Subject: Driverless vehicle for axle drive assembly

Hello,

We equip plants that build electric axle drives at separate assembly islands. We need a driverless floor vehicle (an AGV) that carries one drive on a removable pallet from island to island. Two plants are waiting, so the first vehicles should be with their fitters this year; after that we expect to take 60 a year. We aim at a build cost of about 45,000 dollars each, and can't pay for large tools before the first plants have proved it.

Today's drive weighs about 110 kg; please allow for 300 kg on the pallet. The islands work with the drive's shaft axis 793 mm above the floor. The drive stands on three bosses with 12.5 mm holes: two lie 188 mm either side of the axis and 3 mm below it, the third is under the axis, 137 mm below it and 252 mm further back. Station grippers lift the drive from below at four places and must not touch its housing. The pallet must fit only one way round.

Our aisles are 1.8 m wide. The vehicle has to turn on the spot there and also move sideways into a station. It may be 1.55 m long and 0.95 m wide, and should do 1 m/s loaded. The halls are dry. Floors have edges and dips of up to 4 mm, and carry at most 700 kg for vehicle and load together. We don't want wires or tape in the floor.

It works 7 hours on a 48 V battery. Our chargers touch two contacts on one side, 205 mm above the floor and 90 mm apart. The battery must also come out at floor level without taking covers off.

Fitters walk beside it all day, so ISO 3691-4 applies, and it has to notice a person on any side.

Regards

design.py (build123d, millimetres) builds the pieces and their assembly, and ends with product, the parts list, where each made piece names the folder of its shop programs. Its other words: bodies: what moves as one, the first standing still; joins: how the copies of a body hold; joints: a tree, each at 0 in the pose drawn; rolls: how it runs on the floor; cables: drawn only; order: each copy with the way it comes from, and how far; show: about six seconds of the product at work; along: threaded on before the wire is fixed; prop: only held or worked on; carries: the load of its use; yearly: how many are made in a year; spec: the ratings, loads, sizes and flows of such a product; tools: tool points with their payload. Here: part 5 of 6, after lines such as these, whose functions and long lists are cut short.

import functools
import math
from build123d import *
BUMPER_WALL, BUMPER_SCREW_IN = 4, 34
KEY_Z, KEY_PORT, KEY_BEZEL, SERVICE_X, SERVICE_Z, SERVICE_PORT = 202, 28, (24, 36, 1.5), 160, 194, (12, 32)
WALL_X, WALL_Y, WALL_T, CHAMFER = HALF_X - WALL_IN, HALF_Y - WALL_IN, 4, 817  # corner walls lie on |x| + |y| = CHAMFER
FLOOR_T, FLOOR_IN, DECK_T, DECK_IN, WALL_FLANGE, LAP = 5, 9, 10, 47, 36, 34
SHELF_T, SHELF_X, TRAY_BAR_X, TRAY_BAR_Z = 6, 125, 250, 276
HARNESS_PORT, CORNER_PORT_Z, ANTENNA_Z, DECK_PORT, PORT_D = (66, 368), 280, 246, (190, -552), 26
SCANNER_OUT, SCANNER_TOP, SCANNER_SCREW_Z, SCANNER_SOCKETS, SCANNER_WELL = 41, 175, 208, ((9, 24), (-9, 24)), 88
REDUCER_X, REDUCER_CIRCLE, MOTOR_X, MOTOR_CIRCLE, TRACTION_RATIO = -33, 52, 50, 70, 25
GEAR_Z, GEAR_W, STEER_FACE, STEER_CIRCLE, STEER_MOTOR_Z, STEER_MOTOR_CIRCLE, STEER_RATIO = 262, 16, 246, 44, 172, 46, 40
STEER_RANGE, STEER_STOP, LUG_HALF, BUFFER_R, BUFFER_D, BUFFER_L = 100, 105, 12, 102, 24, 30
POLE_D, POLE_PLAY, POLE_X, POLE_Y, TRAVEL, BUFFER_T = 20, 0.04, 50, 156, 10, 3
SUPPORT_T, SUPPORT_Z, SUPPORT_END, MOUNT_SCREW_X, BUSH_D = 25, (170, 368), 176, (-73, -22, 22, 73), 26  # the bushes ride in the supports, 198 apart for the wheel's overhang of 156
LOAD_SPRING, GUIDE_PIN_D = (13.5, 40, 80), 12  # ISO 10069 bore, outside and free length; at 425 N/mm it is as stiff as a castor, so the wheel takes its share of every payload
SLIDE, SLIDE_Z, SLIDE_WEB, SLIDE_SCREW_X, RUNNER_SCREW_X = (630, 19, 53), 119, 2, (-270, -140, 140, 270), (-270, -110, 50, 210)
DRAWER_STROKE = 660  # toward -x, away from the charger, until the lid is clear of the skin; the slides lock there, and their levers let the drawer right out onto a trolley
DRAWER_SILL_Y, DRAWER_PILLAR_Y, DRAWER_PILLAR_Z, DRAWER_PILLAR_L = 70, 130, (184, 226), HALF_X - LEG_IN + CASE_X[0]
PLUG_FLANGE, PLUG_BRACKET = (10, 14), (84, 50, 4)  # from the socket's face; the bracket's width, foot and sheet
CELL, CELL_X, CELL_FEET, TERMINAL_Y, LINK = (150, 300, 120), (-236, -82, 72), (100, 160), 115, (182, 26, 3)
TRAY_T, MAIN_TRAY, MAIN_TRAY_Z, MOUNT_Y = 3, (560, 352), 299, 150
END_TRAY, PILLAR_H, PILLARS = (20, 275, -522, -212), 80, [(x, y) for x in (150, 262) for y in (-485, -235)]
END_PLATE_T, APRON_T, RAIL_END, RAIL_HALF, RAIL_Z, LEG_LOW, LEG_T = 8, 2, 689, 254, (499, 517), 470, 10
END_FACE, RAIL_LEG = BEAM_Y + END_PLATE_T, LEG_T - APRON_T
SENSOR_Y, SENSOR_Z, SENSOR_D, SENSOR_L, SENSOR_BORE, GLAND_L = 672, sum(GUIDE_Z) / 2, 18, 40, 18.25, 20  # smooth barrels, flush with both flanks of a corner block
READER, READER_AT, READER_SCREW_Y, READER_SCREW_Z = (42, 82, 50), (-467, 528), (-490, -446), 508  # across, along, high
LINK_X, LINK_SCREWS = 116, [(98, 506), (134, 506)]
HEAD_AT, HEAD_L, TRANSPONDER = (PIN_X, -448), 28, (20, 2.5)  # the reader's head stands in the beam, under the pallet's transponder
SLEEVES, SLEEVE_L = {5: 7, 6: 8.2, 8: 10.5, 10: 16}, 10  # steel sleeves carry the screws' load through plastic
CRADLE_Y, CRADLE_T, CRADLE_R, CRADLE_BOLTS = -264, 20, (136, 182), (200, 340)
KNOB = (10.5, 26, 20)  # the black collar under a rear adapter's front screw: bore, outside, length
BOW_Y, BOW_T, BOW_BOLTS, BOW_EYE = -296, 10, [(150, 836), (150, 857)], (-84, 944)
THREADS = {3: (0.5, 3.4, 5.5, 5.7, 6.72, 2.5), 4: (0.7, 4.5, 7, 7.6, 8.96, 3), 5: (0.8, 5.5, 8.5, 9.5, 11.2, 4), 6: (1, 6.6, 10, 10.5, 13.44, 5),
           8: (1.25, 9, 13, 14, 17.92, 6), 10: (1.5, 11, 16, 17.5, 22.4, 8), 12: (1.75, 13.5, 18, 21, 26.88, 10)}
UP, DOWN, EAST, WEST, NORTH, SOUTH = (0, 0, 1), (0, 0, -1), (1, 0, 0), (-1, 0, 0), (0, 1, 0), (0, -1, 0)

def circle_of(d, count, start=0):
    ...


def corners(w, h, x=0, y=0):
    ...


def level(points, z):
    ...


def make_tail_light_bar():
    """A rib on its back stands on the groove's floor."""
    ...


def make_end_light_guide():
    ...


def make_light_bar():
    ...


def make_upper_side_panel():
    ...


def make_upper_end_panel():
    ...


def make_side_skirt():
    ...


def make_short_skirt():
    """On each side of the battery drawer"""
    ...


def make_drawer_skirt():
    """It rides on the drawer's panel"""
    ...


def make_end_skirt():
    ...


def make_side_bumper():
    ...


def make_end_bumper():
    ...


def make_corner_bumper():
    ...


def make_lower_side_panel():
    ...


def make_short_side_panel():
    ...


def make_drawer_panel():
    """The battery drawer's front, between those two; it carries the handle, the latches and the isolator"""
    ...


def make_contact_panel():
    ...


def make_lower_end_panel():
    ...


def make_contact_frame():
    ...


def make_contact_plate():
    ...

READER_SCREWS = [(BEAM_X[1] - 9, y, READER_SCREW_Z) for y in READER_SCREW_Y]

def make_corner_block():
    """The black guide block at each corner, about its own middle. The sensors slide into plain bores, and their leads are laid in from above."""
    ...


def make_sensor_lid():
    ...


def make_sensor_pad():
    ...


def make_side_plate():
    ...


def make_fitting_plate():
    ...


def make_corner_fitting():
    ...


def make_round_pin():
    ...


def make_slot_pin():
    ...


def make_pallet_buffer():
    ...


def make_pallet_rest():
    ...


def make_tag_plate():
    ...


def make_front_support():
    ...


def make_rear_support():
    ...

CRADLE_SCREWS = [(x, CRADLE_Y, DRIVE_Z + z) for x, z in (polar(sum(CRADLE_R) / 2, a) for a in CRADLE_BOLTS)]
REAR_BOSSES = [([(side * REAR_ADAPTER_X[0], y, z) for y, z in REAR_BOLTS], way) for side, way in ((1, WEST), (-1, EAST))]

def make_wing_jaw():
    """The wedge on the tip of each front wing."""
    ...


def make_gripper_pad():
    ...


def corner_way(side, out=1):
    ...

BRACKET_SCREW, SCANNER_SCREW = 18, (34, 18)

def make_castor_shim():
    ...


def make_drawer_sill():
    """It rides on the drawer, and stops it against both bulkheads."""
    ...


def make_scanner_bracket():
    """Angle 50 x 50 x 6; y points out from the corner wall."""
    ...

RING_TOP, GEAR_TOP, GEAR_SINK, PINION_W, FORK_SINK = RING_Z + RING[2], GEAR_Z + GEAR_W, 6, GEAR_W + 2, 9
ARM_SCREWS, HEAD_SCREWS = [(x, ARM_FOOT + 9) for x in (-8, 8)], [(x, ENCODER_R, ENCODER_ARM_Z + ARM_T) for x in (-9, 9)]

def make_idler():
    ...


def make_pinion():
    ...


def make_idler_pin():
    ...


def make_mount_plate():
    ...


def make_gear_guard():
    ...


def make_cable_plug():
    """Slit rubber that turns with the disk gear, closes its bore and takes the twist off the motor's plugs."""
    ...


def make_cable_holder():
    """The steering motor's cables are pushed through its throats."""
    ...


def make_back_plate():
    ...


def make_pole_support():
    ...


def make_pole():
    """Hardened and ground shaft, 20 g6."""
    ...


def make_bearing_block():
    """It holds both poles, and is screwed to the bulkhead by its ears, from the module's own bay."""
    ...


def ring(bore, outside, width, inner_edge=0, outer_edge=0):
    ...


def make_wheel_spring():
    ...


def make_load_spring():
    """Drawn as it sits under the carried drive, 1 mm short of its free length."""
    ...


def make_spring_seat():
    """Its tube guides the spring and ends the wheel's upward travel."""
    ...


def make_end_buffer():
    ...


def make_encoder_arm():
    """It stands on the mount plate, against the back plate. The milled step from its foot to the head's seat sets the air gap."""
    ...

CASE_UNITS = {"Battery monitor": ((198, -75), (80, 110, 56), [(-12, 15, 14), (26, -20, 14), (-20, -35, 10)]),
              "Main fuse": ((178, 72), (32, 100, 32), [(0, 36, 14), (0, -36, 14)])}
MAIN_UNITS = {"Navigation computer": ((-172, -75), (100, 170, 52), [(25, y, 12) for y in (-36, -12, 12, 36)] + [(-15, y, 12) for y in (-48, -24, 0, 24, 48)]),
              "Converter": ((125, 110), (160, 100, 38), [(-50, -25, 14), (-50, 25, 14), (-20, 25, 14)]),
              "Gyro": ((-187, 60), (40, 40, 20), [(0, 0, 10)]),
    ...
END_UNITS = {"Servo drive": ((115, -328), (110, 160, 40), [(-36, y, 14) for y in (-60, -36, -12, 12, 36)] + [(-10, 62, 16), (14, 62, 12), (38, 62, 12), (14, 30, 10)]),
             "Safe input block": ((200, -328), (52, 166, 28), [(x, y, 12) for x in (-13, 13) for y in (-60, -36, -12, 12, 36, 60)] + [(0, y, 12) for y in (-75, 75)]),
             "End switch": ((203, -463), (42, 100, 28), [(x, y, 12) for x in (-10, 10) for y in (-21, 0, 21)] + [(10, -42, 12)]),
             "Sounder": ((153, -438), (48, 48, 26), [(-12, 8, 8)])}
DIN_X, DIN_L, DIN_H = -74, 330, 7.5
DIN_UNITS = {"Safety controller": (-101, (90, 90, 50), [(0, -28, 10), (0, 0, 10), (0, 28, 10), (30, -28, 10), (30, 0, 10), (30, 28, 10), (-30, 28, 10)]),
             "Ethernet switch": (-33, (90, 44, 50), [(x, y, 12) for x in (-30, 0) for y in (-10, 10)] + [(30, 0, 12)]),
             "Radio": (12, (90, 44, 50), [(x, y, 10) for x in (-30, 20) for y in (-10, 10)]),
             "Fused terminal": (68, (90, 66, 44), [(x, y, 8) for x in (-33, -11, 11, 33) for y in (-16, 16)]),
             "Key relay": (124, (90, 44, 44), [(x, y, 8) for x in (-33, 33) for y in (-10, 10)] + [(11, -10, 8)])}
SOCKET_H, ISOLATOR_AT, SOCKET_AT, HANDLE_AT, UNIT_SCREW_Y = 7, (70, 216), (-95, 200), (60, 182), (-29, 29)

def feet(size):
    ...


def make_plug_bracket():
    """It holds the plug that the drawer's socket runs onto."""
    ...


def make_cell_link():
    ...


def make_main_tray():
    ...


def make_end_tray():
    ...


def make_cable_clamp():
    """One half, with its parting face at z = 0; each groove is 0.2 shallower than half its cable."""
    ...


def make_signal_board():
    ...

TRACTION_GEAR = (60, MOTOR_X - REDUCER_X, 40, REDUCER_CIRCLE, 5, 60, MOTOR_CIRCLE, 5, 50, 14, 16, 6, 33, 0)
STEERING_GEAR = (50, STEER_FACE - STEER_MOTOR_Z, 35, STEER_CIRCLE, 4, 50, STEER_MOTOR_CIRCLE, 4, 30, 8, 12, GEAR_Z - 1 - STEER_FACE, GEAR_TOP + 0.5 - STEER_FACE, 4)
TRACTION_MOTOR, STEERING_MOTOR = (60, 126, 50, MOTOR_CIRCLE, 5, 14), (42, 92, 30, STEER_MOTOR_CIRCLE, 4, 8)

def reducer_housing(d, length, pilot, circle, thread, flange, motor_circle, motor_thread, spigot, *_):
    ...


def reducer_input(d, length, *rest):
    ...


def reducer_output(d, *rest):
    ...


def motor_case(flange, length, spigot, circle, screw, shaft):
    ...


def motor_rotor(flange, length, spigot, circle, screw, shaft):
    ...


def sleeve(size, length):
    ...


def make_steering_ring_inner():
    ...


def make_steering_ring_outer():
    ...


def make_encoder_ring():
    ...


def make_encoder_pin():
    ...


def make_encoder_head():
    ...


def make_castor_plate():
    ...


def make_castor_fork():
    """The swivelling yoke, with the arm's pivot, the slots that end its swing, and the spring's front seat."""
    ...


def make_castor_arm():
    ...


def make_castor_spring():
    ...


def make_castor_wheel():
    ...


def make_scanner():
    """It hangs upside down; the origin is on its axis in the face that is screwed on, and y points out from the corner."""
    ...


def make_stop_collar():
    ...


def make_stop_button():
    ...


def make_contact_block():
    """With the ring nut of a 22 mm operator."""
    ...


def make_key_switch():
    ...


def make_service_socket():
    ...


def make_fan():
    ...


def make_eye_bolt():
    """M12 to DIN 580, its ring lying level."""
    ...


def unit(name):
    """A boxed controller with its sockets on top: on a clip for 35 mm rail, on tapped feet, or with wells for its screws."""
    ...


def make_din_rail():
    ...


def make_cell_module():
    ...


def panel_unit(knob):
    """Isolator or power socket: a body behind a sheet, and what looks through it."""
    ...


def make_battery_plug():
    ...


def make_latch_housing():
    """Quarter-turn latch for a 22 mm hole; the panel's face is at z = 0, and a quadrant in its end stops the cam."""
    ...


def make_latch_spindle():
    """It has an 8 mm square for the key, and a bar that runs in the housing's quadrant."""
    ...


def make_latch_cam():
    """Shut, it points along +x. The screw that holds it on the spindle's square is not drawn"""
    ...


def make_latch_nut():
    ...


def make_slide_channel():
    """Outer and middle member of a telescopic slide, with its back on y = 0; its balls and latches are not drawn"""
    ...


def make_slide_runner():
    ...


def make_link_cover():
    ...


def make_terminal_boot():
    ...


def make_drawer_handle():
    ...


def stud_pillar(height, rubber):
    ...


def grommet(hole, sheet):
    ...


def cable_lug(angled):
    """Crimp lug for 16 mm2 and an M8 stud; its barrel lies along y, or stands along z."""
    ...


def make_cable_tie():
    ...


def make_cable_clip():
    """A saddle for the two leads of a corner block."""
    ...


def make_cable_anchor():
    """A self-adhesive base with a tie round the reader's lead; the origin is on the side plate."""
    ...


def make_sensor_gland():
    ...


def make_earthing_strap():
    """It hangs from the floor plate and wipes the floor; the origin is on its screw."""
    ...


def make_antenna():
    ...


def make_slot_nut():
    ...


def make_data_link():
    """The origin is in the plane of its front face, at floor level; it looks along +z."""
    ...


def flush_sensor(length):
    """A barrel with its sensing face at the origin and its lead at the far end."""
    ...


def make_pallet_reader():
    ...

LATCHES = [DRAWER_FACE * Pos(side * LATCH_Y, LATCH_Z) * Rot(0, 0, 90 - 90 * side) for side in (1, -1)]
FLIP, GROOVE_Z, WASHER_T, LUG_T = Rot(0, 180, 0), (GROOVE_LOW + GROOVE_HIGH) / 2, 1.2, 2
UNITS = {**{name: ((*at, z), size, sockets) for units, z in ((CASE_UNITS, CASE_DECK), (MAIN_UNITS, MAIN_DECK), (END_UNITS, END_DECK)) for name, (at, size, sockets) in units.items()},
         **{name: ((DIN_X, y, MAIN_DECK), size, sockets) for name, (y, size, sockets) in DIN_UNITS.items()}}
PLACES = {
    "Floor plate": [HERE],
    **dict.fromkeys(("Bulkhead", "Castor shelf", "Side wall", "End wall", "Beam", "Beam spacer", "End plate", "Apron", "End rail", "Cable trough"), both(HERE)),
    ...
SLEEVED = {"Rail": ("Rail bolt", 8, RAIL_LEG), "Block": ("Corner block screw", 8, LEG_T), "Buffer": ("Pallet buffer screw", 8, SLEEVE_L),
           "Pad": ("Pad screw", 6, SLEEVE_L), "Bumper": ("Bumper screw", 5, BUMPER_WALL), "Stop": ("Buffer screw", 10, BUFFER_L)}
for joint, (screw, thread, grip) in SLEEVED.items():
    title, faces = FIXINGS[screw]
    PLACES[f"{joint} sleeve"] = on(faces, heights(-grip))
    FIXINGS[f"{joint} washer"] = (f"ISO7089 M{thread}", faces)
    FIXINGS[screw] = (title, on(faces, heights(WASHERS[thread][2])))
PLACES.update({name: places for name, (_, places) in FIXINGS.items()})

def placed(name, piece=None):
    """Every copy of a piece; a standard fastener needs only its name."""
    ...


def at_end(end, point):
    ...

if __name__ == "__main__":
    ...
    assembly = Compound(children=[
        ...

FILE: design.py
        *placed("Mount plate", make_mount_plate()),  # Mount plate
        *placed("Back plate", make_back_plate()),  # Back plate
        *placed("Bearing block", make_bearing_block()),  # Bearing block
        *placed("Encoder arm", make_encoder_arm()),  # Encoder arm
        *placed("Gear guard", make_gear_guard()),  # Gear guard
        *placed("Steering bearing inner ring", make_steering_ring_inner()),  # Steering bearing inner ring
        *placed("Steering bearing outer ring", make_steering_ring_outer()),  # Steering bearing outer ring
        *placed("Steering reducer housing", reducer_housing(*STEERING_GEAR)),  # Steering reducer housing
        *placed("Steering reducer input", reducer_input(*STEERING_GEAR)),  # Steering reducer input
        *placed("Steering reducer output", reducer_output(*STEERING_GEAR)),  # Steering reducer output
        *placed("Steering motor", motor_case(*STEERING_MOTOR)),  # Steering motor
        *placed("Steering rotor", motor_rotor(*STEERING_MOTOR)),  # Steering rotor
        *placed("Idler", make_idler()),  # Idler
        *placed("Pinion", make_pinion()),  # Pinion
        *placed("Idler pin", make_idler_pin()),  # Idler pin
        *placed("Idler bearing inner ring", ring(12, 17.1, 8, inner_edge=0.4)),  # Idler bearing inner ring
        *placed("Idler bearing outer ring", ring(17.7, 28, 8, outer_edge=0.4)),  # Idler bearing outer ring
        *placed("Idler shim", ring(12.1, 17, PINION_W - 16)),  # Idler shim
        *placed("Idler washer", ring(5.3, 15, WASHER_T)),  # Idler washer
        *placed("Pin washer", ring(5.3, 15, WASHER_T)),  # Pin washer
        *placed("Pinion washer", ring(5.3, 15, WASHER_T)),  # Pinion washer
        *placed("Steering buffer", ring(SLEEVES[10], BUFFER_D, BUFFER_L)),  # Steering buffer
        *placed("Cable plug", make_cable_plug()),  # Cable plug
        *placed("Cable holder", make_cable_holder()),  # Cable holder
        *placed("Encoder ring", make_encoder_ring()),  # Encoder ring
        *placed("Encoder pin", make_encoder_pin()),  # Encoder pin
        *placed("Encoder head", make_encoder_head()),  # Encoder head
        *placed("Pole support", make_pole_support()),  # Pole support
        *placed("Pole", make_pole()),  # Pole
        *placed("Spring seat", make_spring_seat()),  # Spring seat
        *placed("Wheel spring", make_wheel_spring()),  # Wheel spring
        *placed("Load spring", make_load_spring()),  # Load spring
        *placed("Pole bush", ring(POLE_D + 0.05, BUSH_D, SUPPORT_T)),  # Pole bush
        *placed("End buffer", make_end_buffer()),  # End buffer
        *placed("Castor plate", make_castor_plate()),  # Castor plate
        *placed("Castor fork", make_castor_fork()),  # Castor fork
        *placed("Castor arm", make_castor_arm()),  # Castor arm
        *placed("Castor spring", make_castor_spring()),  # Castor spring
        *placed("Castor shim", make_castor_shim()),  # Castor shim
        *placed("Castor wheel", make_castor_wheel()),  # Castor wheel
        *placed("Battery monitor", unit("Battery monitor")),  # Battery monitor
        *placed("Main fuse", unit("Main fuse")),  # Main fuse
        *placed("Navigation computer", unit("Navigation computer")),  # Navigation computer
        *placed("Converter", unit("Converter")),  # Converter
        *placed("Gyro", unit("Gyro")),  # Gyro
        *placed("Distributor", unit("Distributor")),  # Distributor
        *placed("Main contactor", unit("Main contactor")),  # Main contactor
        *placed("Charge contactor", unit("Charge contactor")),  # Charge contactor
        *placed("Precharge unit", unit("Precharge unit")),  # Precharge unit
        *placed("Wake fuse", unit("Wake fuse")),  # Wake fuse
        *placed("Feed diode", unit("Feed diode")),  # Feed diode
        *placed("Servo drive", unit("Servo drive")),  # Servo drive
        *placed("Safe input block", unit("Safe input block")),  # Safe input block
        *placed("End switch", unit("End switch")),  # End switch
        *placed("Sounder", unit("Sounder")),  # Sounder
        *placed("Safety controller", unit("Safety controller")),  # Safety controller
        *placed("Ethernet switch", unit("Ethernet switch")),  # Ethernet switch
        *placed("Radio", unit("Radio")),  # Radio
        *placed("Fused terminal", unit("Fused terminal")),  # Fused terminal
        *placed("Key relay", unit("Key relay")),  # Key relay
        *placed("Slide channel", make_slide_channel()),  # Slide channel
        *placed("Slide runner", make_slide_runner()),  # Slide runner
        *placed("Cell module", make_cell_module()),  # Cell module
        *placed("Cell link", make_cell_link()),  # Cell link
        *placed("Link cover", make_link_cover()),  # Link cover
        *placed("Battery lug", cable_lug(False)),  # Battery lug
        *placed("Terminal boot", make_terminal_boot()),  # Terminal boot
        *placed("Battery isolator", panel_unit(True)),  # Battery isolator
        *placed("Battery socket", panel_unit(False)),  # Battery socket
        *placed("Battery plug", make_battery_plug()),  # Battery plug
        *placed("Drawer pillar", stud_pillar(DRAWER_PILLAR_L, False)),  # Drawer pillar
        *placed("Drawer sill", make_drawer_sill()),  # Drawer sill
        *placed("Drawer panel", make_drawer_panel()),  # Drawer panel
        *placed("Drawer skirt", make_drawer_skirt()),  # Drawer skirt
        *placed("Latch housing", make_latch_housing()),  # Latch housing
        *placed("Latch spindle", make_latch_spindle()),  # Latch spindle
        *placed("Latch cam", make_latch_cam()),  # Latch cam
        *placed("Latch nut", make_latch_nut()),  # Latch nut
        *placed("Plug bracket", make_plug_bracket()),  # Plug bracket
        *placed("Drawer handle", make_drawer_handle()),  # Drawer handle
        *placed("Main tray", make_main_tray()),  # Main tray
        *placed("Tray mount", stud_pillar(MAIN_TRAY_Z - TRAY_BAR_Z - 8, True)),  # Tray mount
        *placed("DIN rail", make_din_rail()),  # DIN rail
        *placed("End tray", make_end_tray()),  # End tray
        *placed("Tray pillar", stud_pillar(PILLAR_H, False)),  # Tray pillar
        *placed("Clamp pillar", stud_pillar(PILLAR_H, False)),  # Clamp pillar
        *placed("Cable clamp", make_cable_clamp()),  # Cable clamp
        *placed("Cable tie", make_cable_tie()),  # Cable tie
        *placed("Earthing strap", make_earthing_strap()),  # Earthing strap
        *placed("Signal board", make_signal_board()),  # Signal board
        *placed("Scanner bracket", make_scanner_bracket()),  # Scanner bracket
        *placed("Safety laser scanner", make_scanner()),  # Safety laser scanner
        *placed("Corner grommet", grommet(PORT_D, WALL_T)),  # Corner grommet
        *placed("Deck grommet", grommet(PORT_D, DECK_T)),  # Deck grommet
        *placed("Antenna", make_antenna()),  # Antenna
        *placed("Fan", make_fan()),  # Fan
        *placed("Key switch", make_key_switch()),  # Key switch
        *placed("Key contact block", make_contact_block()),  # Key contact block
        *placed("Key bezel", ring(*KEY_BEZEL)),  # Key bezel
        *placed("Service socket", make_service_socket()),  # Service socket
        *placed("Emergency stop collar", make_stop_collar()),  # Emergency stop collar
        *placed("Emergency stop button", make_stop_button()),  # Emergency stop button
        *placed("Stop contact block", make_contact_block()),  # Stop contact block
        *placed("Contact frame minus", make_contact_frame()),  # Contact frame minus
        *placed("Contact frame plus", make_contact_frame()),  # Contact frame plus
        *placed("Contact plate", make_contact_plate()),  # Contact plate
        *placed("Contact lug", cable_lug(True)),  # Contact lug
        *placed("Upper side panel", make_upper_side_panel()),  # Upper side panel
        *placed("Side skirt", make_side_skirt()),  # Side skirt
        *placed("Short skirt", make_short_skirt()),  # Short skirt
        *placed("Side bumper", make_side_bumper()),  # Side bumper
        *placed("Upper end panel", make_upper_end_panel()),  # Upper end panel
        *placed("End skirt", make_end_skirt()),  # End skirt
        *placed("End bumper", make_end_bumper()),  # End bumper
        *placed("Corner bumper", make_corner_bumper()),  # Corner bumper
        *placed("Contact panel", make_contact_panel()),  # Contact panel
        *placed("Lower side panel", make_lower_side_panel()),  # Lower side panel
        *placed("Short side panel", make_short_side_panel()),  # Short side panel
        *placed("Lower end panel", make_lower_end_panel()),  # Lower end panel
        *placed("Eye bolt", make_eye_bolt()),  # Eye bolt
        *placed("Light bar", make_light_bar()),  # Light bar
        *placed("End light guide", make_end_light_guide()),  # End light guide
        *placed("Tail light bar", make_tail_light_bar()),  # Tail light bar
        *placed("Corner block", make_corner_block()),  # Corner block
        *placed("Docking sensor", flush_sensor(SENSOR_L)),  # Docking sensor
        *placed("Sensor gland", make_sensor_gland()),  # Sensor gland
        *placed("Sensor lid", make_sensor_lid()),  # Sensor lid
        *placed("Sensor pad", make_sensor_pad()),  # Sensor pad
        *placed("Cable clip", make_cable_clip()),  # Cable clip
        *placed("Data link", make_data_link()),  # Data link
        *placed("Fitting plate", make_fitting_plate()),  # Fitting plate
        *placed("Side plate", make_side_plate()),  # Side plate
        *placed("Slot nut", make_slot_nut()),  # Slot nut
        *placed("Corner fitting", make_corner_fitting()),  # Corner fitting
        *placed("Pallet reader", make_pallet_reader()),  # Pallet reader
        *placed("Cable anchor", make_cable_anchor()),  # Cable anchor
        *placed("Round pin", make_round_pin()),  # Round pin
        *placed("Slot pin", make_slot_pin()),  # Slot pin
        *placed("Reader head", flush_sensor(HEAD_L)),  # Reader head
        *placed("Transponder", ring(3, *TRANSPONDER)),  # Transponder
        *placed("Pallet buffer", make_pallet_buffer()),  # Pallet buffer
        *placed("Tag plate", make_tag_plate()),  # Tag plate
        *placed("Pallet rest", make_pallet_rest()),  # Pallet rest
        *placed("Front support", make_front_support()),  # Front support
        *placed("Rear support", make_rear_support()),  # Rear support
        *placed("Gripper pad", make_gripper_pad()),  # Gripper pad
        *placed("Wing jaw", make_wing_jaw()),  # Wing jaw
        *placed("Knob collar", ring(*KNOB, outer_edge=2)),  # Knob collar
        *placed("Rail sleeve", sleeve(8, RAIL_LEG)),  # Rail sleeve
        *placed("Block sleeve", sleeve(8, LEG_T)),  # Block sleeve
        *placed("Buffer sleeve", sleeve(8, SLEEVE_L)),  # Buffer sleeve
        *placed("Pad sleeve", sleeve(6, SLEEVE_L)),  # Pad sleeve
        *placed("Bumper sleeve", sleeve(5, BUMPER_WALL)),  # Bumper sleeve
        *placed("Stop sleeve", sleeve(10, BUFFER_L)),  # Stop sleeve
        *placed("Bumper screw"),  # Bumper screw
        *placed("Slide screw"),  # Slide screw
        *placed("Runner screw"),  # Runner screw
        *placed("Runner nut"),  # Runner nut
        *placed("Sill screw"),  # Sill screw
        *placed("Drawer pillar screw"),  # Drawer pillar screw
        *placed("Drawer sill screw"),  # Drawer sill screw
        *placed("Drawer sill nut"),  # Drawer sill nut
        *placed("Drawer skirt screw"),  # Drawer skirt screw
        *placed("Drawer skirt nut"),  # Drawer skirt nut
        *placed("Harness rail screw"),  # Harness rail screw
        *placed("Trough screw"),  # Trough screw
        *placed("Strap washer"),  # Strap washer
        *placed("Strap screw"),  # Strap screw
        *placed("Deck screw"),  # Deck screw
        *placed("Deck nut"),  # Deck nut
        *placed("Bulkhead screw"),  # Bulkhead screw
        *placed("Hatch screw"),  # Hatch screw
        *placed("Top screw"),  # Top screw
        *placed("Corner skirt screw"),  # Corner skirt screw
        *placed("Skin screw"),  # Skin screw
        *placed("Panel screw"),  # Panel screw
        *placed("Castor bolt"),  # Castor bolt
        *placed("Castor nut"),  # Castor nut
        *placed("Traction reducer screw"),  # Traction reducer screw
        *placed("Flange screw"),  # Flange screw
        *placed("Flange set screw"),  # Flange set screw
        *placed("Axle screw"),  # Axle screw
        *placed("Traction motor screw"),  # Traction motor screw
        *placed("Fork screw"),  # Fork screw
        *placed("Gear screw"),  # Gear screw
        *placed("Ring screw"),  # Ring screw
        *placed("Buffer screw"),  # Buffer screw
        *placed("Steering reducer screw"),  # Steering reducer screw
        *placed("Steering motor screw"),  # Steering motor screw
        *placed("Idler screw"),  # Idler screw
        *placed("Pin screw"),  # Pin screw
        *placed("Holder screw"),  # Holder screw
        *placed("Pinion screw"),  # Pinion screw
        *placed("Mount screw"),  # Mount screw
        *placed("Support screw"),  # Support screw
        *placed("Pole set screw"),  # Pole set screw
        *placed("Guard screw"),  # Guard screw
        *placed("Encoder arm screw"),  # Encoder arm screw
        *placed("Encoder head screw"),  # Encoder head screw
        *placed("Block screw"),  # Block screw
        *placed("Block dowel"),  # Block dowel
        *placed("Guide pin"),  # Guide pin
        *placed("Cell screw"),  # Cell screw
        *placed("Link screw"),  # Link screw
        *placed("Lug screw"),  # Lug screw
        *placed("Drawer nut"),  # Drawer nut
        *placed("Cover nut"),  # Cover nut
        *placed("Cover screw"),  # Cover screw
        *placed("Socket screw"),  # Socket screw
        *placed("Plug screw"),  # Plug screw
        *placed("Plug bracket screw"),  # Plug bracket screw
        *placed("Isolator screw"),  # Isolator screw
        *placed("Handle screw"),  # Handle screw
        *placed("Drawer unit screw"),  # Drawer unit screw
        *placed("Main unit nut"),  # Main unit nut
        *placed("Main unit screw"),  # Main unit screw
        *placed("End unit nut"),  # End unit nut
        *placed("End unit screw"),  # End unit screw
        *placed("Clamp nut"),  # Clamp nut
        *placed("Clamp washer"),  # Clamp washer
        *placed("Clamp screw"),  # Clamp screw
        *placed("DIN rail nut"),  # DIN rail nut
        *placed("DIN rail screw"),  # DIN rail screw
        *placed("Tray screw"),  # Tray screw
        *placed("Board standoff"),  # Board standoff
        *placed("Signal board screw"),  # Signal board screw
        *placed("Bracket nut"),  # Bracket nut
        *placed("Bracket screw"),  # Bracket screw
        *placed("Scanner screw"),  # Scanner screw
        *placed("Fan screw"),  # Fan screw
        *placed("Service socket screw"),  # Service socket screw
        *placed("Contact frame screw"),  # Contact frame screw
        *placed("Contact frame pin"),  # Contact frame pin
        *placed("Contact plate screw"),  # Contact plate screw
        *placed("Contact stud"),  # Contact stud
        *placed("Contact nut"),  # Contact nut
        *placed("Beam screw"),  # Beam screw
        *placed("End plate screw"),  # End plate screw
        *placed("Rail bolt"),  # Rail bolt
        *placed("Corner block screw"),  # Corner block screw
        *placed("Sensor lid screw"),  # Sensor lid screw
        *placed("Data link screw"),  # Data link screw
        *placed("Clip screw"),  # Clip screw
        *placed("Side plate screw"),  # Side plate screw
        *placed("Fitting screw"),  # Fitting screw
        *placed("Reader screw"),  # Reader screw
        *placed("Pallet buffer screw"),  # Pallet buffer screw
        *placed("Tag screw"),  # Tag screw
        *placed("Rest screw"),  # Rest screw
        *placed("Stand screw"),  # Stand screw
        *placed("Support pin"),  # Support pin
        *placed("Cradle screw"),  # Cradle screw
        *placed("Wing screw"),  # Wing screw
        *placed("Bow screw"),  # Bow screw
        *placed("Bow eye screw"),  # Bow eye screw
        *placed("Pad screw"),  # Pad screw
        *placed("Jaw screw"),  # Jaw screw
        *placed("Knob screw"),  # Knob screw
        *placed("Rear adapter screw"),  # Rear adapter screw
        *placed("Rear wing screw"),  # Rear wing screw
        *placed("Tongue screw"),  # Tongue screw
        *placed("Rail washer"),  # Rail washer
        *placed("Block washer"),  # Block washer
        *placed("Buffer washer"),  # Buffer washer
        *placed("Pad washer"),  # Pad washer
        *placed("Bumper washer"),  # Bumper washer
        *placed("Stop washer"),  # Stop washer
    ])


# ---------------------------------------------------------------- Product
STEEL, ALLOY, PROFILE, SHEET_ALLOY, GEAR_STEEL = "mild steel S235", "aluminium 6061-T6", "aluminium 6063-T6", "aluminium 5052-H32", "case-hardening steel 16MnCr5"
ENDS = (("front", 1), ("rear", -1))
MADE = [
    (STEEL, "black paint", ("Floor plate", "Slot wall", "Side wall", "End wall", "Bulkhead", "Castor shelf", "Tray bar", "Eye boss", "Panel boss")),
    (STEEL, "zinc steel", ("Fork", "Steering disk", "Bearing spacer", "Plug bracket")),
    (STEEL, "#1c1c1e paint", ("Front support", "Rear support")),
    ("steel DC01", "dark grey paint", ("Battery tub", "Battery cover")),
    ("steel DC01", "#454757 paint", ("Drawer panel",)),
    ("galvanised steel DX51D", "zinc steel", ("Castor shim",)),
    ("steel C45", "steel", ("Axle",)),
    ("alloy steel 42CrMo4", "zinc steel", ("Drive flange",)),
    ("alloy steel 42CrMo4", "steel", ("Idler pin",)),
    ("ductile iron", "cast iron", ("Hub",)),
    ("hardened shaft steel", "steel", ("Pole",)),
    (GEAR_STEEL, "steel", ("Disk gear", "Idler", "Pinion", "Round pin", "Slot pin")),
    ("spring steel", "steel", ("Wheel spring",)),
    ("stainless steel 304", "stainless steel", ("Apron", "Side plate", "Fitting plate")),
    (ALLOY, "aluminium", ("Mount plate", "Back plate", "Pole support", "Bearing block", "Encoder arm", "Scanner bracket", "Deck", "End plate", "Pallet", "Pallet rest", "Wing jaw",
                          "Adapter cradle", "Adapter wing right", "Adapter wing left", "Adapter bow", "Rear adapter", "Rear wing", "Rear wing left", "Rear tongue")),
    (ALLOY, "#6d7078 paint", ("Corner fitting",)),
    (ALLOY, "#18191c paint", ("Bay sill", "Drawer sill", "Beam spacer")),
    (PROFILE, "aluminium", ("Beam",)),
    (PROFILE, "#c9ccd3 paint", ("Upper side panel",)),
    (PROFILE, "#85888f paint", ("Upper end panel",)),
    (PROFILE, "#24262c paint", ("Side skirt", "Short skirt", "Drawer skirt", "End skirt")),
    (SHEET_ALLOY, "aluminium", ("Main tray", "End tray", "Harness rail", "Cable trough", "Deck hatch", "Tag plate")),
    (SHEET_ALLOY, "#454757 paint", ("Contact panel", "Lower side panel", "Short side panel", "Lower end panel")),
    (SHEET_ALLOY, "black paint", ("Sensor lid",)),
    ("copper", "copper", ("Cell link",)),
    ("copper", "nickel", ("Contact plate",)),
    ("ABS", "white paint", ("Corner cover right", "Corner cover left")),
    ("PA12", "#24262c paint", ("Corner skirt right", "Corner skirt left")),
    ("PA12", "#43454d plastic", ("Corner bumper", "Gear guard")),
    ("HDPE", "#43454d plastic", ("Side bumper", "End bumper")),
    ("resin", "#9ef5c9 plastic", ("Corner lens right", "Corner lens left")),
    ("PC", "clear", ("Lid liner",)),
    ("acrylic", "#5b5e66 plastic", ("End light guide",)),
    ("acetal (POM)", "black plastic", ("End rail", "Corner block", "Pallet buffer", "Gripper pad", "Spring seat", "Cable clamp", "Cable holder")),
    ("acetal (POM)", "#1e9be0 plastic", ("Contact frame minus",)),
    ("acetal (POM)", "#e8453c plastic", ("Contact frame plus",)),
    ("rubber NBR", "black rubber", ("End buffer", "Cable plug", "Sensor pad")),
    ("FR4", "green plastic", ("Signal board",)),
]


def threads(points, d, depth, way=DOWN, male=False, pitch=None):
    return [{"male": male, "d": d, "pitch": pitch or THREADS[d][0], "from": list(p), "to": list(Vector(p) + Vector(way) * depth)} for p in points]


def bought(title, finish, material, grams, tapped_holes=None, **more):
    return {"bought": title, "finish": finish, "material": material, "grams": grams, **({"threads": tapped_holes} if tapped_holes else {}), **more}


def parts_of(title, finish, material, parts):
    """The parts of one bought unit: name, grams and threads."""
    return {name: bought(title, finish, material, *rest) for name, *rest in parts}


def reducer_parts(axis, title, grams, gear):
    _, length, _, circle, thread, _, motor_circle, motor_thread, *_, reach, _ = gear
    flanges = threads(level(circle_of(circle, 4, 45), 0), thread, 11, UP) + threads(level(circle_of(motor_circle, 4, 45), length), motor_thread, 10)
    return parts_of(title, "steel", "steel", [(f"{axis} reducer housing", 0.55 * grams, flanges), (f"{axis} reducer input", 0.1 * grams), (f"{axis} reducer output", 0.35 * grams, threads([(0, 0, -reach)], 5, 12, UP))])


ORIGIN, STOP_UNIT = [(0, 0, 0)], "emergency stop button 22 mm, latching, two channels 24 V 2 A"
CASTOR_UNIT = "spring-loaded heavy duty swivel castor 125 x 45, 300 kg, 400 N/mm, polyurethane tread"
UNIT_NAMES = {
    "Battery monitor": ("battery management unit for 15 LiFePO4 cells with shunt, protection by separate charge and discharge switches, thermistor inputs and CAN, 48 V 100 A", 450),
    "Main fuse": ("fuse holder with 80 A 58 V fuse", 160), "Navigation computer": ("fanless vehicle computer 24 V 25 W with 3 CAN, 2 RS-485 and 2 Ethernet ports", 1300),
    "Converter": ("isolated DC/DC converter 48 V to 24 V 240 W", 650), "Gyro": ("yaw rate gyro 24 V 1 W", 70), "Distributor": ("fused power distributor 48 V 100 A with a battery bus and a drive bus", 720),
    "Main contactor": ("safety contactor 48 V 100 A, coil 24 V 6 W with suppressor", 380), "Charge contactor": ("contactor 48 V 100 A, coil 24 V 6 W with suppressor", 380),
    "Precharge unit": ("precharge relay and resistor 48 V 50 W", 90), "Servo drive": ("two-axis servo drive 48 V, 15 A and 40 A peak, with 24 V logic supply, STO, safe speed and position, and two-channel safe brake control", 750),
    "Safe input block": ("safe field bus input block 24 V, 14 M12 ports", 330), "Sounder": ("warning sounder 24 V 1 W", 60), "Safety controller": ("safety controller 24 V 6 W, PL d", 420),
    "Ethernet switch": ("Ethernet switch 24 V 3 W", 210), "Radio": ("WLAN client 24 V 5 W", 230), "Fused terminal": ("fused terminal block 24 V, 8 ways", 190),
    "End switch": ("Ethernet switch 24 V 3 W, 6 ports with PoE", 250), "Key relay": ("key relay module 48 V 10 A with 2 s off delay and fused key outputs", 170),
    "Wake fuse": ("stud fuse holder with 10 A 58 V fuse", 60), "Feed diode": ("two-input diode module 100 V 2 x 10 A", 90)}
BOUGHT = {
    **{name: bought(title + ", with rail clip" * (name in DIN_UNITS), "#3c4048 plastic", "aluminium", grams, threads(level(feet(UNITS[name][1]), 0), 4, 9, UP) if name in CASE_UNITS else None) for name, (title, grams) in UNIT_NAMES.items()},
    **reducer_parts("Traction", f"planetary reducer size 60, {TRACTION_RATIO}:1, 40 N m, 64 N m peak, clamp hub, splined shaft DIN 5480 W16", 1300, TRACTION_GEAR),
    **reducer_parts("Steering", f"planetary reducer size 50, {STEER_RATIO}:1, 18 N m, 29 N m peak, clamp hub", 800, STEERING_GEAR),
    **parts_of("servo motor 48 V 400 W 1.27 N m 3000 rpm with safe encoder and 2 N m brake", "black paint", "aluminium", [("Traction motor", 1350), ("Traction rotor", 450)]),
    **parts_of("servo motor 48 V 150 W 0.32 N m 4500 rpm with safe encoder", "black paint", "aluminium", [("Steering motor", 480), ("Steering rotor", 140)]),
    **parts_of("sealed ball bearing 61914-2RS C3 70x100x16", "steel", "steel", [("Hub bearing inner ring", 160), ("Hub bearing outer ring", 190)]),
    **parts_of("sealed crossed roller bearing RU124 80x165x22", "steel", "steel", [("Steering bearing inner ring", 1050), ("Steering bearing outer ring", 1550)]),
    **dict.fromkeys(("Idler bearing inner ring", "Idler bearing outer ring"), {"bought": "BEARING 6001"}),
    **parts_of(CASTOR_UNIT, "zinc steel", "steel", [("Castor plate", 900), ("Castor fork", 1400), ("Castor arm", 750), ("Castor wheel", 1100)]),
    "Castor spring": bought(CASTOR_UNIT, "#b5552a plastic", "polyurethane", 50),
    "Load spring": bought("polyurethane compression spring ISO 10069 {1} x {0} x {2}, 90 Shore A, 425 N/mm".format(*LOAD_SPRING), "#b5552a plastic", "polyurethane", 110),
    **parts_of(f"telescopic slide 19 x 53 x {SLIDE[0]}, {DRAWER_STROKE} travel, 120 kg a pair, with lock-out and disconnect lever", "zinc steel", "steel", [("Slide channel", 1290), ("Slide runner", 520)]),
    **parts_of("quarter-turn cam latch 22 mm, 8 mm square key, with detent", "black paint", "zinc",
               [("Latch housing", 35, threads(ORIGIN, 22, 15, male=True, pitch=1.5)), ("Latch spindle", 14), ("Latch cam", 22), ("Latch nut", 10, threads(ORIGIN, 22, 5, UP, pitch=1.5))]),
    "Tyre": bought("press-on polyurethane tyre 200 x 50 / 140 on a steel band, bore H9", "#8a4a22 plastic", "polyurethane", 1400),
    "Hub seal": bought("radial shaft seal 75x95x7 NBR", "black rubber", "rubber NBR", 35),
    "Circlip": bought("circlip DIN 471 70x2.5", "blackened steel", "spring steel", 22, flexible=True),
    "Tyre circlip": bought("snap ring 140x2 for shafts", "blackened steel", "spring steel", 52, flexible=True),
    **dict.fromkeys(("Idler washer", "Pin washer", "Pinion washer"), bought("large washer ISO 7093 M5", "zinc steel", "steel", 1.5)),
    "Idler shim": bought("support washer DIN 988 12x17x2", "steel", "steel", 2),
    "Steering buffer": bought("polyurethane tube 16x24x30, 90 Shore A", "#b5552a plastic", "TPU", 9),
    "Pole bush": bought("sintered bronze bush 20x26x25", "bronze", "sintered bronze", 36),
    "Encoder ring": bought("magnetic absolute encoder ring 84x70x5, bore H7, with pin hole", "blackened steel", "steel", 66),
    "Encoder pin": bought("slotted pin ISO 8752 3x10", "blackened steel", "spring steel", 0.4),
    "Encoder head": bought("safe absolute encoder read head 5 V, two channels", "black plastic", "aluminium", 15, threads([(x, 0, 0) for x, _, _ in HEAD_SCREWS], 3, 6)),
    "Cell module": bought("LiFePO4 battery module 16 V 60 Ah with cell monitor and thermistor", "#2c5aa0 plastic", "ABS", 9500,
                          threads([(0, y, CELL[2] + 5) for y in (-TERMINAL_Y, TERMINAL_Y)], 8, 16) + threads(level(corners(*CELL_FEET), 0), 6, 14, UP)),
    "Battery lug": bought("crimp lug 16 mm2 M8", "tin", "copper", 12), "Contact lug": bought("angled crimp lug 16 mm2 M8", "tin", "copper", 12),
    "Battery isolator": bought("lockable battery isolator switch 48 V 100 A, with terminal cover", "red plastic", "PA6", 180, threads([(x, 0, 0) for x in UNIT_SCREW_Y], 4, 9)),
    "Battery socket": bought("blind-mate battery socket 48 V 80 A, finger-safe, with pilot contacts that part first", "grey plastic", "PA6", 130, threads([(x, 0, 0) for x in UNIT_SCREW_Y], 4, 9)),
    "Battery plug": bought("blind-mate battery plug 48 V 80 A with pilot contacts, floating 2 mm in its flange", "grey plastic", "PA6", 110, threads([(x, 0, PLUG_FLANGE[1]) for x in UNIT_SCREW_Y], 4, 4)),
    "Link cover": bought("clip-on insulating cover for a 26 mm cell link", "orange plastic", "PVC", 18), "Terminal boot": bought("insulating boot for an M8 battery lug", "red rubber", "rubber EPDM", 6),
    "Drawer pillar": bought(f"hexagon pillar M6 x {DRAWER_PILLAR_L}", "zinc steel", "steel", 34, threads(ORIGIN, 6, 8, male=True) + threads([(0, 0, DRAWER_PILLAR_L)], 6, 10)),
    "Drawer handle": bought("bow handle 120 M6", "black plastic", "aluminium", 70, threads([(side * HANDLE_AT[0], 0, 0) for side in (-1, 1)], 6, 13, UP)),
    "Tray mount": bought("rubber-metal mount 20 x 15, M6 stud and nut", "black rubber", "steel", 14, threads(ORIGIN, 6, 8, male=True) + threads([(0, 0, MAIN_TRAY_Z - TRAY_BAR_Z - 8)], 6, 10)),
    **dict.fromkeys(("Tray pillar", "Clamp pillar"), bought(f"hexagon pillar M6 x {PILLAR_H}", "zinc steel", "steel", 88, threads(ORIGIN, 6, 8, male=True) + threads([(0, 0, PILLAR_H)], 6, 10))),

    "Cable clip": bought("saddle clip for two 4 mm cables", "black plastic", "PA6", 1), "Cable tie": bought("cable tie 4.8 x 200", "black plastic", "PA6", 1, flexible=True),
    "Earthing strap": bought("antistatic drag strap of conductive rubber 24 x 3", "black rubber", "rubber EPDM", 11),
    "DIN rail": bought(f"top hat rail 35 x 7.5 x {DIN_L}", "zinc steel", "steel", 110),
    "Safety laser scanner": bought("safety laser scanner 24 V 4 W, 275 degrees, with Ethernet data port", "black plastic", "aluminium", 670, threads([(x, SCANNER_SCREW[0] - SCANNER_OUT, 0) for x in (-SCANNER_SCREW[1], SCANNER_SCREW[1])], 5, 9)),
    "Corner grommet": bought("grommet 26 x 4", "black rubber", "rubber EPDM", 2), "Deck grommet": bought("grommet 26 x 10", "black rubber", "rubber EPDM", 4),
    "Key bezel": bought("self-adhesive bezel ring for a 22 mm key switch", "black plastic", "ABS", 1), "Antenna": bought("self-adhesive WLAN antenna", "black plastic", "ABS", 15),
    "Fan": bought("fan 60 x 25, 24 V 2 W with finger guard", "black plastic", "PBT-GF30", 65),
    **parts_of("key switch 22 mm, 48 V 2 A, off, run and spring-return release, two safety channels", "black plastic", "PA6", [("Key switch", 45, threads(ORIGIN, 22, 14, male=True, pitch=1)), ("Key contact block", 25, threads(ORIGIN, 22, 14, UP, pitch=1))]),
    "Stop contact block": bought(STOP_UNIT, "dark grey plastic", "PA6", 25, threads(ORIGIN, 22, 14, UP, pitch=1)),
    "Emergency stop collar": bought(STOP_UNIT, "#f2cf1d plastic", "PA6", 30, threads(ORIGIN, 22, 14, male=True, pitch=1)),
    "Emergency stop button": bought(STOP_UNIT, "#d8202a plastic", "PA6", 15),
    "Service socket": bought("service socket, Ethernet and pendant", "black plastic", "PA6", 30),
    "Eye bolt": bought("eye bolt DIN 580 M12", "blackened steel", "steel", 170, threads(ORIGIN, 12, 20.5, male=True)),
    "Light bar": bought("self-adhesive LED light bar 600 mm, 24 V 3 W, green", "#9ef5b4 plastic", "PC", 30),
    "Tail light bar": bought("self-adhesive LED light bar 150 mm, 24 V 0.8 W, green", "#9ef5b4 plastic", "PC", 8),
    **{f"Corner lamp {hand}": bought("self-adhesive side-bending LED strip 8 mm, 24 V 2.2 W, green", "white plastic", "PC", 8) for hand in ("right", "left")},
    "Docking sensor": bought("flush inductive sensor 24 V, smooth barrel 18 x 40, 12 mm range, plain lead with field-wireable M12 plug", "#2a2c33 plastic", "brass", 45),
    "Sensor gland": bought("cable gland M16 x 1.5 for two 4 mm cables", "black plastic", "PA6", 7, threads(ORIGIN, 16, 4, male=True, pitch=1.5)),
    "Reader head": bought("flush RFID read head M18, 8 mm range", "black plastic", "brass", 30, threads(ORIGIN, SENSOR_D, HEAD_L, male=True, pitch=1)),
    "Transponder": bought("RFID transponder 20 x 2.5 for mounting in metal", "black plastic", "PA6", 1.5),
    "Data link": bought("optical data link, PoE 2 W", "#1479c9 paint", "zinc", 420, threads([(x - LINK_X, z, 0) for x, z in LINK_SCREWS], 4, 10)),
    **{f"{name} sleeve": bought(f"spacer sleeve {size + 0.4}x{SLEEVES[size]}x{length}", "zinc steel", "steel", round(0.00785 * sleeve(size, length).volume, 1)) for name, (_, size, length) in SLEEVED.items()},
    "Slot nut": bought("slot nut 8 M6", "zinc steel", "steel", 10, threads(ORIGIN, 6, 6)),
    "Cable anchor": bought("self-adhesive cable tie mount with tie", "#c9ccd3 plastic", "PA6", 0.5),
    "Knob collar": bought("spacer bush {}x{}x{}".format(*KNOB), "blackened steel", "steel", 68),
    "Pallet reader": bought("RFID reader, PoE 2 W, in a metal box", "#a9a9ad paint", "aluminium", 320, threads([(-5, y - READER_AT[0], z - READER_AT[1]) for _, y, z in READER_SCREWS], 5, 11, EAST)),
    "Axle drive": bought("electric axle drive with inverter", "aluminium", "aluminium", 107000, threads([(x, y + CRADLE_T, z) for x, y, z in CRADLE_SCREWS], 10, 24, NORTH)
                         + [thread for bosses, way in REAR_BOSSES for thread in threads(bosses, 10, 24, way)] + threads([(BOW_EYE[0], BOW_Y + BOW_T, BOW_EYE[1])], 8, 20, NORTH), prop=True),
    **{name: bought("electric axle drive with inverter", "#1d2029 plastic", "PA6-GF30", grams, prop=True) for name, grams in (("Park lock", 1500), ("Drive connector", 70), ("Drive plug", 15))},
}


def copies(*names, end=None):
    """The names of all copies, or of those at one end (0: front, 1: rear)."""
    found = []
    for name in names:
        count = len(PLACES[name])
        found += [f"{name}-{k + 1}" for k in range(count) if end is None or 2 * k // count == end]
    return found


def join(first, second, how):
    """Each copy of the first piece with the copy of the second that has the same place in its list."""
    ones, others = copies(first), copies(second)
    return [[one, others[k * len(others) // len(ones)], how] for k, one in enumerate(ones)]


def put(names, way=UP, travel=80, end=None, only=None):
    """Steps for the copies of a piece, or of the parts of one unit; the way is in the piece's own coordinates."""
    names, steps = [names] if isinstance(names, str) else names, {}
    for copy in copies(names[0], end=end)[slice(*only) if only else slice(None)]:
        k = int(copy.rsplit("-", 1)[1])
        place = PLACES[names[0]][k - 1]
        heading = tuple(round(v, 4) + 0 for v in (place * Pos(way)).position - place.position)
        steps.setdefault((heading, k if len(names) > 1 else 0), []).extend(f"{name}-{k}" for name in names)
    return [{"put": found, "from": list(heading), "travel": travel} for (heading, _), found in steps.items()]


def group(name, steps, way, travel, *first):
    """What is built on the bench and goes in as one; "first" are the moves that clear it from its seat."""
    way_out = {"path": [*map(list, first), [v * travel for v in way]]} if first else {"from": list(way), "travel": travel}
    return [{"group": name, "steps": steps}, {"put": [f"@{name}"], **way_out}]


def put_round(name, k, *moves):
    """The copies at one end that go in round a corner; the moves lead out from those of the front."""
    return [{"put": copies(name, end=k), "path": [list(at_end(ENDS[k][1], move)) for move in moves]}]


def each(names, way=UP, travel=80, end=None):
    return [step for name in names for step in put(name, way, travel, end)]


def module_steps(k):
    name, sign = ENDS[k]
    step, steps = functools.partial(put, end=k), functools.partial(each, end=k)
    hub_bearing, idler_bearing = ([f"{bearing} bearing {side} ring" for side in ("inner", "outer")] for bearing in ("Hub", "Idler"))
    reducer = lambda axis: [f"{axis} reducer {part}" for part in ("housing", "input", "output")]
    gearmotor = [*step(reducer("Traction")), *step(["Traction motor", "Traction rotor"]), *step("Traction motor screw", UP, 150)]  # the clamp hub is tightened here, on the bench
    fork = [*step("Hub"), *step("Tyre", DOWN, 90), *step("Tyre circlip", DOWN), *step("Hub seal"), *step(hub_bearing, DOWN, only=(0, 1)),
            *step("Axle", UP, 100),  # a tube anvil backs the first bearing's inner ring through the hub's open bore
            *step("Bearing spacer", DOWN), *step(hub_bearing, DOWN, only=(1, 2)),  # a flat sleeve presses both rings at once, with axle and hub on a stepped nest
            *step("Circlip", DOWN), *step("Fork", EAST), *step("Axle screw"), *group(f"{name} gearmotor", gearmotor, (sign, 0, 0), 130), *step("Traction reducer screw"),
            *step("Drive flange", DOWN), *steps(("Flange screw", "Flange set screw", "Steering disk", "Fork screw"))]
    idler = [*step("Idler"), *step(idler_bearing, DOWN, only=(0, 1)), *step("Idler shim"), *step(idler_bearing, only=(1, 2))]
    block = steps(("Bearing block", "Block dowel", "End buffer"))
    supports = [[*step("Pole support", only=(n, n + 1)), *step("Pole bush", only=(2 * n, 2 * n + 2))] for n in range(2)]
    supports[0] += step("Guide pin")
    # The springs go in at their fitted length; on the bench a clamp holds them down
    springs = [[*step("Spring seat", only=(n, n + 1)), *step("Wheel spring", UP, 90, only=(n, n + 1))] for n in range(2)]
    return [*steps(("Mount plate", "Idler pin", "Pin washer", "Pin screw")), *step("Cable holder", DOWN), *step("Holder screw"), *step(["Steering bearing outer ring", "Steering bearing inner ring"], DOWN), *step("Ring screw"), *step("Back plate", NORTH), *step("Mount screw"),
            *[move for n in range(2) for move in group(f"{name} support {n + 1}", supports[n], (0, sign, 0), 80)], *step("Support screw", UP, 240),
            *[move for n in range(2) for move in group(f"{name} spring {n + 1}", springs[n], (0, sign, 0), 80)], *put_round("Load spring", k, (0, 0, 60), (0, 60, 0)), *group(f"{name} block", block, (0, sign, 0), 90),
            *step("Pole", UP, 260), *step("Pole set screw"), *step(reducer("Steering"), UP, 130), *step("Steering reducer screw"), *step(["Steering motor", "Steering rotor"]), *step("Steering motor screw", UP, 110),
            *step("Steering buffer"), *steps(("Stop sleeve", "Stop washer", "Buffer screw")), *group(f"{name} fork", fork, DOWN, 170), *steps(("Disk gear", "Gear screw", "Encoder pin", "Encoder ring", "Cable plug"), UP, 170), *group(f"{name} idler", idler, UP, 150),
            *steps(("Idler washer", "Idler screw", "Pinion", "Pinion washer", "Pinion screw", "Gear guard", "Guard screw"), UP, 150),
            *group(f"{name} encoder", [*step("Encoder arm"), *step("Encoder head", DOWN), *step("Encoder head screw")], UP, 120, (0, 0, 40), (0, -20 * sign, 0)), *step("Encoder arm screw", UP, 170)]


def end_steps(k):
    name, sign = ENDS[k]
    step, steps = functools.partial(put, end=k), functools.partial(each, end=k)
    tray = [*step("End tray"), *step("Board standoff", DOWN), *steps(("End unit nut", "Clamp nut", *END_UNITS, "End unit screw", "Signal board", "Signal board screw", "Clamp pillar")),
            *step("Cable clamp", only=(0, 1)), *step("Cable clamp", DOWN, only=(1, 2)), *steps(("Clamp washer", "Clamp screw"))]
    return [*group(f"{name} module", module_steps(k), DOWN, 420, (0, -14 * sign, 0), (14 * sign, 0, 0)), *step("Block screw", UP, 60),
            *step("Castor shim", DOWN, 200), *step(["Castor plate", "Castor fork", "Castor arm", "Castor spring", "Castor wheel"], DOWN, 200), *step("Castor bolt", UP, 200), *steps(("Castor nut", "Tray pillar"), UP, 260),
            *steps(("Fan", "Fan screw", "Key switch", "Key contact block")), *step("Service socket", DOWN, 40), *step("Service socket screw", UP, 40),
            *step("Cable trough", UP, 110), *step("Trough screw", UP, 40), *group(f"{name} tray", tray, UP, 180)]


def skin_steps(k):
    name, sign = ENDS[k]
    step, steps = functools.partial(put, end=k), functools.partial(each, end=k)
    skirts, covers = [], []
    for n, (hand, side) in enumerate((("right", 1), ("left", -1))):
        out = [sign * v for v in corner_way(side)]
        scanner = [*step("Safety laser scanner", only=(n, n + 1)), *step("Scanner bracket", only=(n, n + 1)), *step("Scanner screw", only=(2 * n, 2 * n + 2))]
        cover = [*step(f"Corner cover {hand}"), *steps((f"Corner lamp {hand}", f"Corner lens {hand}"), corner_way(side)), *step("Tail light bar", only=(n, n + 1))]
        skirts += [*group(f"{name} {hand} scanner", scanner, out, 120), *step("Bracket screw", only=(2 * n, 2 * n + 2)), *step(f"Corner skirt {hand}", corner_way(side), 260)]
        covers += group(f"{name} {hand} cover", cover, out, 300)
    return skirts, covers


def wall_steps(wall, boss, way):
    return [step for k, (_, sign) in enumerate(ENDS) for step in group(f"{wall} {k + 1}", [*put(wall, end=k), *put(boss, DOWN, end=k)], at_end(sign, way), 200)]


def stop_steps(k):
    return [*put(["Emergency stop collar", "Emergency stop button"], only=(k, k + 1)), *put("Stop contact block", only=(k, k + 1))]


def pad_steps(first, last):
    return [*put("Gripper pad", only=(first, last)), *[step for name in ("Pad sleeve", "Pad washer", "Pad screw") for step in put(name, only=(2 * first, 2 * last))]]


def rear_adapter_steps(k):
    step, wing = functools.partial(put, end=k), ("Rear wing", "Rear wing left")[k]
    adapter = [*step("Rear adapter"), *put(wing, DOWN), *step("Rear wing screw"), *step("Rear tongue", EAST), *step("Tongue screw"), *pad_steps(2 + k, 3 + k)]
    return [*group(f"rear adapter {k + 1}", adapter, (EAST, WEST)[k], 120), *each(("Rear adapter screw", "Knob collar", "Knob screw"), UP, 110, k)]


def corner_block_steps(k):
    """A block gets its sensors and their leads on the bench."""
    step = lambda name, way=UP, count=1: put(name, way, only=(count * k, count * (k + 1)))
    lid = group(f"sensor lid {k + 1}", [*step("Sensor lid"), *step("Sensor pad", DOWN)], UP, 40)
    return group(f"corner block {k + 1}", [*step("Corner block"), *step("Sensor gland"), *step("Docking sensor", count=2), *lid, *step("Sensor lid screw", count=4)], (SOUTH, NORTH)[k // 2], 80)


def beam_steps(k):
    step = functools.partial(put, end=k)
    reader = [*put("Pallet reader", EAST), *put("Reader screw", UP, 110), *each(("Round pin", "Reader head"))] if k == 0 else put("Slot pin")
    return [*step("Beam"), *reader, *step("Slot nut", EAST, 100, only=(0, 2)), *step("Slot nut", WEST, 100, only=(2, 4))]


DRAWER_FRONT = [*put("Drawer panel"), *put("Drawer skirt", DOWN), *each(("Drawer skirt screw", "Drawer skirt nut", "Drawer handle", "Handle screw")), *put("Battery isolator", DOWN), *put("Isolator screw"),
                *put(["Latch housing", "Latch spindle"]), *put("Latch nut"), *put("Latch cam", DOWN)]
DRAWER = [*each(("Battery tub", "Drawer nut", "Drawer sill nut", "Cover nut", "Runner nut")), *put("Slide runner", SOUTH), *each(("Runner screw", "Drawer pillar", "Drawer sill", "Drawer sill screw")),
          *put("Battery socket", DOWN), *put("Socket screw"), *put("Battery monitor", WEST, 100),
          *each(("Main fuse", "Drawer unit screw", "Cell module", "Cell screw", "Cell link", "Link screw", "Link cover", "Battery lug", "Lug screw", "Terminal boot"), UP, 190),
          *group("drawer front", DRAWER_FRONT, WEST, 80), *put("Drawer pillar screw"), *group("battery lid", [*put("Battery cover"), *put("Lid liner", DOWN, 130)], UP, 190), *put("Cover screw")]
RAIL_UNITS = [*put("DIN rail"), *each(DIN_UNITS, NORTH, 300)]
MAIN_BAY = [*put("Main tray"), *each(("DIN rail nut", "Main unit nut", *MAIN_UNITS, "Main unit screw")), *group("rail units", RAIL_UNITS, UP, 80), *put("DIN rail screw")]
CONTACT_SIDE = [*each(("Contact panel", "Contact frame minus", "Contact frame plus", "Contact frame screw", "Contact frame pin", "Contact plate", "Contact plate screw", "Contact stud", "Contact lug", "Contact nut")), *stop_steps(0)]
PALLET_STEPS = [*put("Pallet"), *put("Transponder", DOWN), *each(("Front support", "Rear support", "Stand screw", "Support pin", "Tag plate", "Tag screw", "Pallet rest", "Rest screw")), *put("Pallet buffer", SOUTH), *each(("Buffer sleeve", "Buffer washer", "Pallet buffer screw"), UP, 130)]
FRONT_ADAPTER = [*each(("Adapter cradle", "Adapter wing right", "Adapter wing left", "Wing screw"), UP, 130), *pad_steps(0, 2), *each(("Wing jaw", "Jaw screw")), *put("Adapter bow", SOUTH), *put("Bow screw")]
LOAD = [*put(["Axle drive", "Park lock", "Drive connector", "Drive plug"]), *group("front adapter", FRONT_ADAPTER, SOUTH, 120), *each(("Cradle screw", "Bow eye screw")), *rear_adapter_steps(0), *rear_adapter_steps(1)]
SKIRTS, COVERS = zip(skin_steps(0), skin_steps(1))
ORDER = [
    *put("Floor plate"), *put("Slot wall", DOWN), *each(("Bulkhead", "Tray bar", "Castor shelf"), UP, 340), *wall_steps("Side wall", "Eye boss", EAST), *wall_steps("End wall", "Panel boss", SOUTH),
    *[step for k in range(2) for step in put_round("Deck nut", k, (0, 0, -15), (-40, 0, 0), (0, 0, 60))],
    *put("Bracket nut", UP, 30), *put("Slide channel", NORTH, 40), *put("Slide screw", UP, 40), *put("Earthing strap", DOWN), *each(("Strap washer", "Strap screw")), *end_steps(0), *end_steps(1),
    *group("plug", [*put("Plug bracket"), *put("Battery plug", DOWN), *put("Plug screw")], EAST, 200), *put("Plug bracket screw"),
    *put("Tray mount", UP, 140), *group("main tray", MAIN_BAY, UP, 130), *each(("Tray screw", "Harness rail", "Harness rail screw"), UP, 170), {"put": copies("Cable tie"), "in_place": "tied"},
    *each(("Corner grommet", "Antenna", "Bay sill", "Sill screw")),
    *each(("Deck", "Deck screw", "Bulkhead screw", "Deck grommet", "Deck hatch", "Hatch screw")),
    *each(("Side bumper", "End bumper", "Corner bumper"), DOWN), *each(("Bumper sleeve", "Bumper washer", "Bumper screw")), *SKIRTS[0], *SKIRTS[1], *put("Corner skirt screw"), *COVERS[0], *COVERS[1], *each(("Side skirt", "Short skirt", "End skirt", "Upper side panel", "Upper end panel"), SOUTH),
    *each(("Light bar", "End light guide", "Skin screw", "Top screw")), *group("contact side", CONTACT_SIDE, EAST, 110), *group("plain side", [*put("Lower side panel"), *stop_steps(2)], WEST, 110), *put("Short side panel"),
    *[step for k, (name, sign) in enumerate(ENDS) for step in group(f"{name} panel", [*each(("Lower end panel", "Key bezel"), end=k), *stop_steps(2 * k + 1)], (0, -sign, 0), 110)], *each(("Eye bolt", "Panel screw", "Beam spacer")),
    *group("right beam", beam_steps(0), UP, 80), *group("left beam", beam_steps(1), UP, 80), *put("Beam screw", UP, 170), *each(("Fitting plate", "Corner fitting", "Fitting screw")),
    *put("Side plate", DOWN, only=(0, 2)), *put("Side plate", only=(2, 3)), *put("Side plate screw"), *put("End plate", SOUTH), *put("End plate screw"), *put("Data link", DOWN), *put("Data link screw"),
    *each(("Apron", "End rail"), SOUTH), *[step for k in range(4) for step in corner_block_steps(k)], *each(("Rail sleeve", "Rail washer", "Rail bolt", "Block sleeve", "Block washer", "Corner block screw"), UP, 110),
    *each(("Cable clip", "Clip screw", "Cable anchor"), UP, 50),
    *group("battery drawer", DRAWER, WEST, DRAWER_STROKE + 100),  # it runs in with both latches open, and they are shut after
    *group("pallet", PALLET_STEPS, UP, 80), *group("load", LOAD, UP, 220),
]

END_BODIES = {
    "mount": ("Mount plate", "Back plate", "Pole support", "Pole bush", "Spring seat", "Wheel spring", "Load spring", "Guide pin", "Steering bearing outer ring", "Steering reducer housing", "Steering motor", "Idler pin", "Idler bearing inner ring",
              "Idler shim", "Idler washer", "Idler screw", "Steering buffer", "Encoder arm", "Encoder head", "Ring screw", "Buffer screw", "Steering reducer screw", "Steering motor screw", "Mount screw", "Support screw",
              "Gear guard", "Guard screw", "Encoder arm screw", "Encoder head screw", "Stop sleeve", "Stop washer",
              "Pin washer", "Pin screw", "Cable holder", "Holder screw"),
    "fork": ("Fork", "Steering disk", "Disk gear", "Steering bearing inner ring", "Encoder ring", "Encoder pin", "Axle", "Hub bearing inner ring", "Circlip", "Traction reducer housing", "Traction motor",
             "Traction reducer screw", "Axle screw", "Traction motor screw", "Fork screw", "Gear screw", "Cable plug"),
    "wheel": ("Hub", "Tyre", "Tyre circlip", "Hub bearing outer ring", "Bearing spacer", "Hub seal", "Drive flange", "Traction reducer output", "Flange screw", "Flange set screw"),
    "traction rotor": ("Traction rotor", "Traction reducer input"),
    "idler": ("Idler", "Idler bearing outer ring"),
    "pinion": ("Pinion", "Steering reducer output", "Pinion washer", "Pinion screw"),
    "steering rotor": ("Steering rotor", "Steering reducer input"),
    "castor fork": ("Castor fork", "Castor spring"),
    "castor arm": ("Castor arm",),
    "castor wheel": ("Castor wheel",),
    "latch cam": ("Latch spindle", "Latch cam"),
}
DRAWER_BODY = ("Battery tub", "Battery cover", "Lid liner", "Cover screw", "Cover nut", "Slide runner", "Runner screw", "Runner nut", "Cell module", "Cell screw", "Cell link", "Link screw", "Link cover",
               "Battery lug", "Lug screw", "Terminal boot", *CASE_UNITS, "Drawer unit screw", "Battery socket", "Socket screw", "Drawer sill", "Drawer sill screw", "Drawer sill nut",
               "Drawer pillar", "Drawer nut", "Drawer pillar screw", "Drawer panel", "Drawer skirt", "Drawer skirt screw", "Drawer skirt nut", "Drawer handle", "Handle screw",
               "Battery isolator", "Isolator screw", "Latch housing", "Latch nut")
DRAWER_JOINTS = [*[{"name": f"{end} latch", "type": "hinge", "on": "drawer", "moves": f"{end} latch cam", "at": list(latch.position), "axis": list((EAST, WEST)[k]), "range": [0, 90], "holds_by": copies("Latch housing", "Latch spindle", end=k)}
                   for k, ((end, _), latch) in enumerate(zip(ENDS, LATCHES))],
                 {"name": "drawer", "type": "slide", "on": "frame", "moves": "drawer", "at": [0, 0, SLIDE_Z], "axis": list(WEST), "range": [0, DRAWER_STROKE], "comes_out": True, "after": {f"{end} latch": 90 for end, _ in ENDS}}]
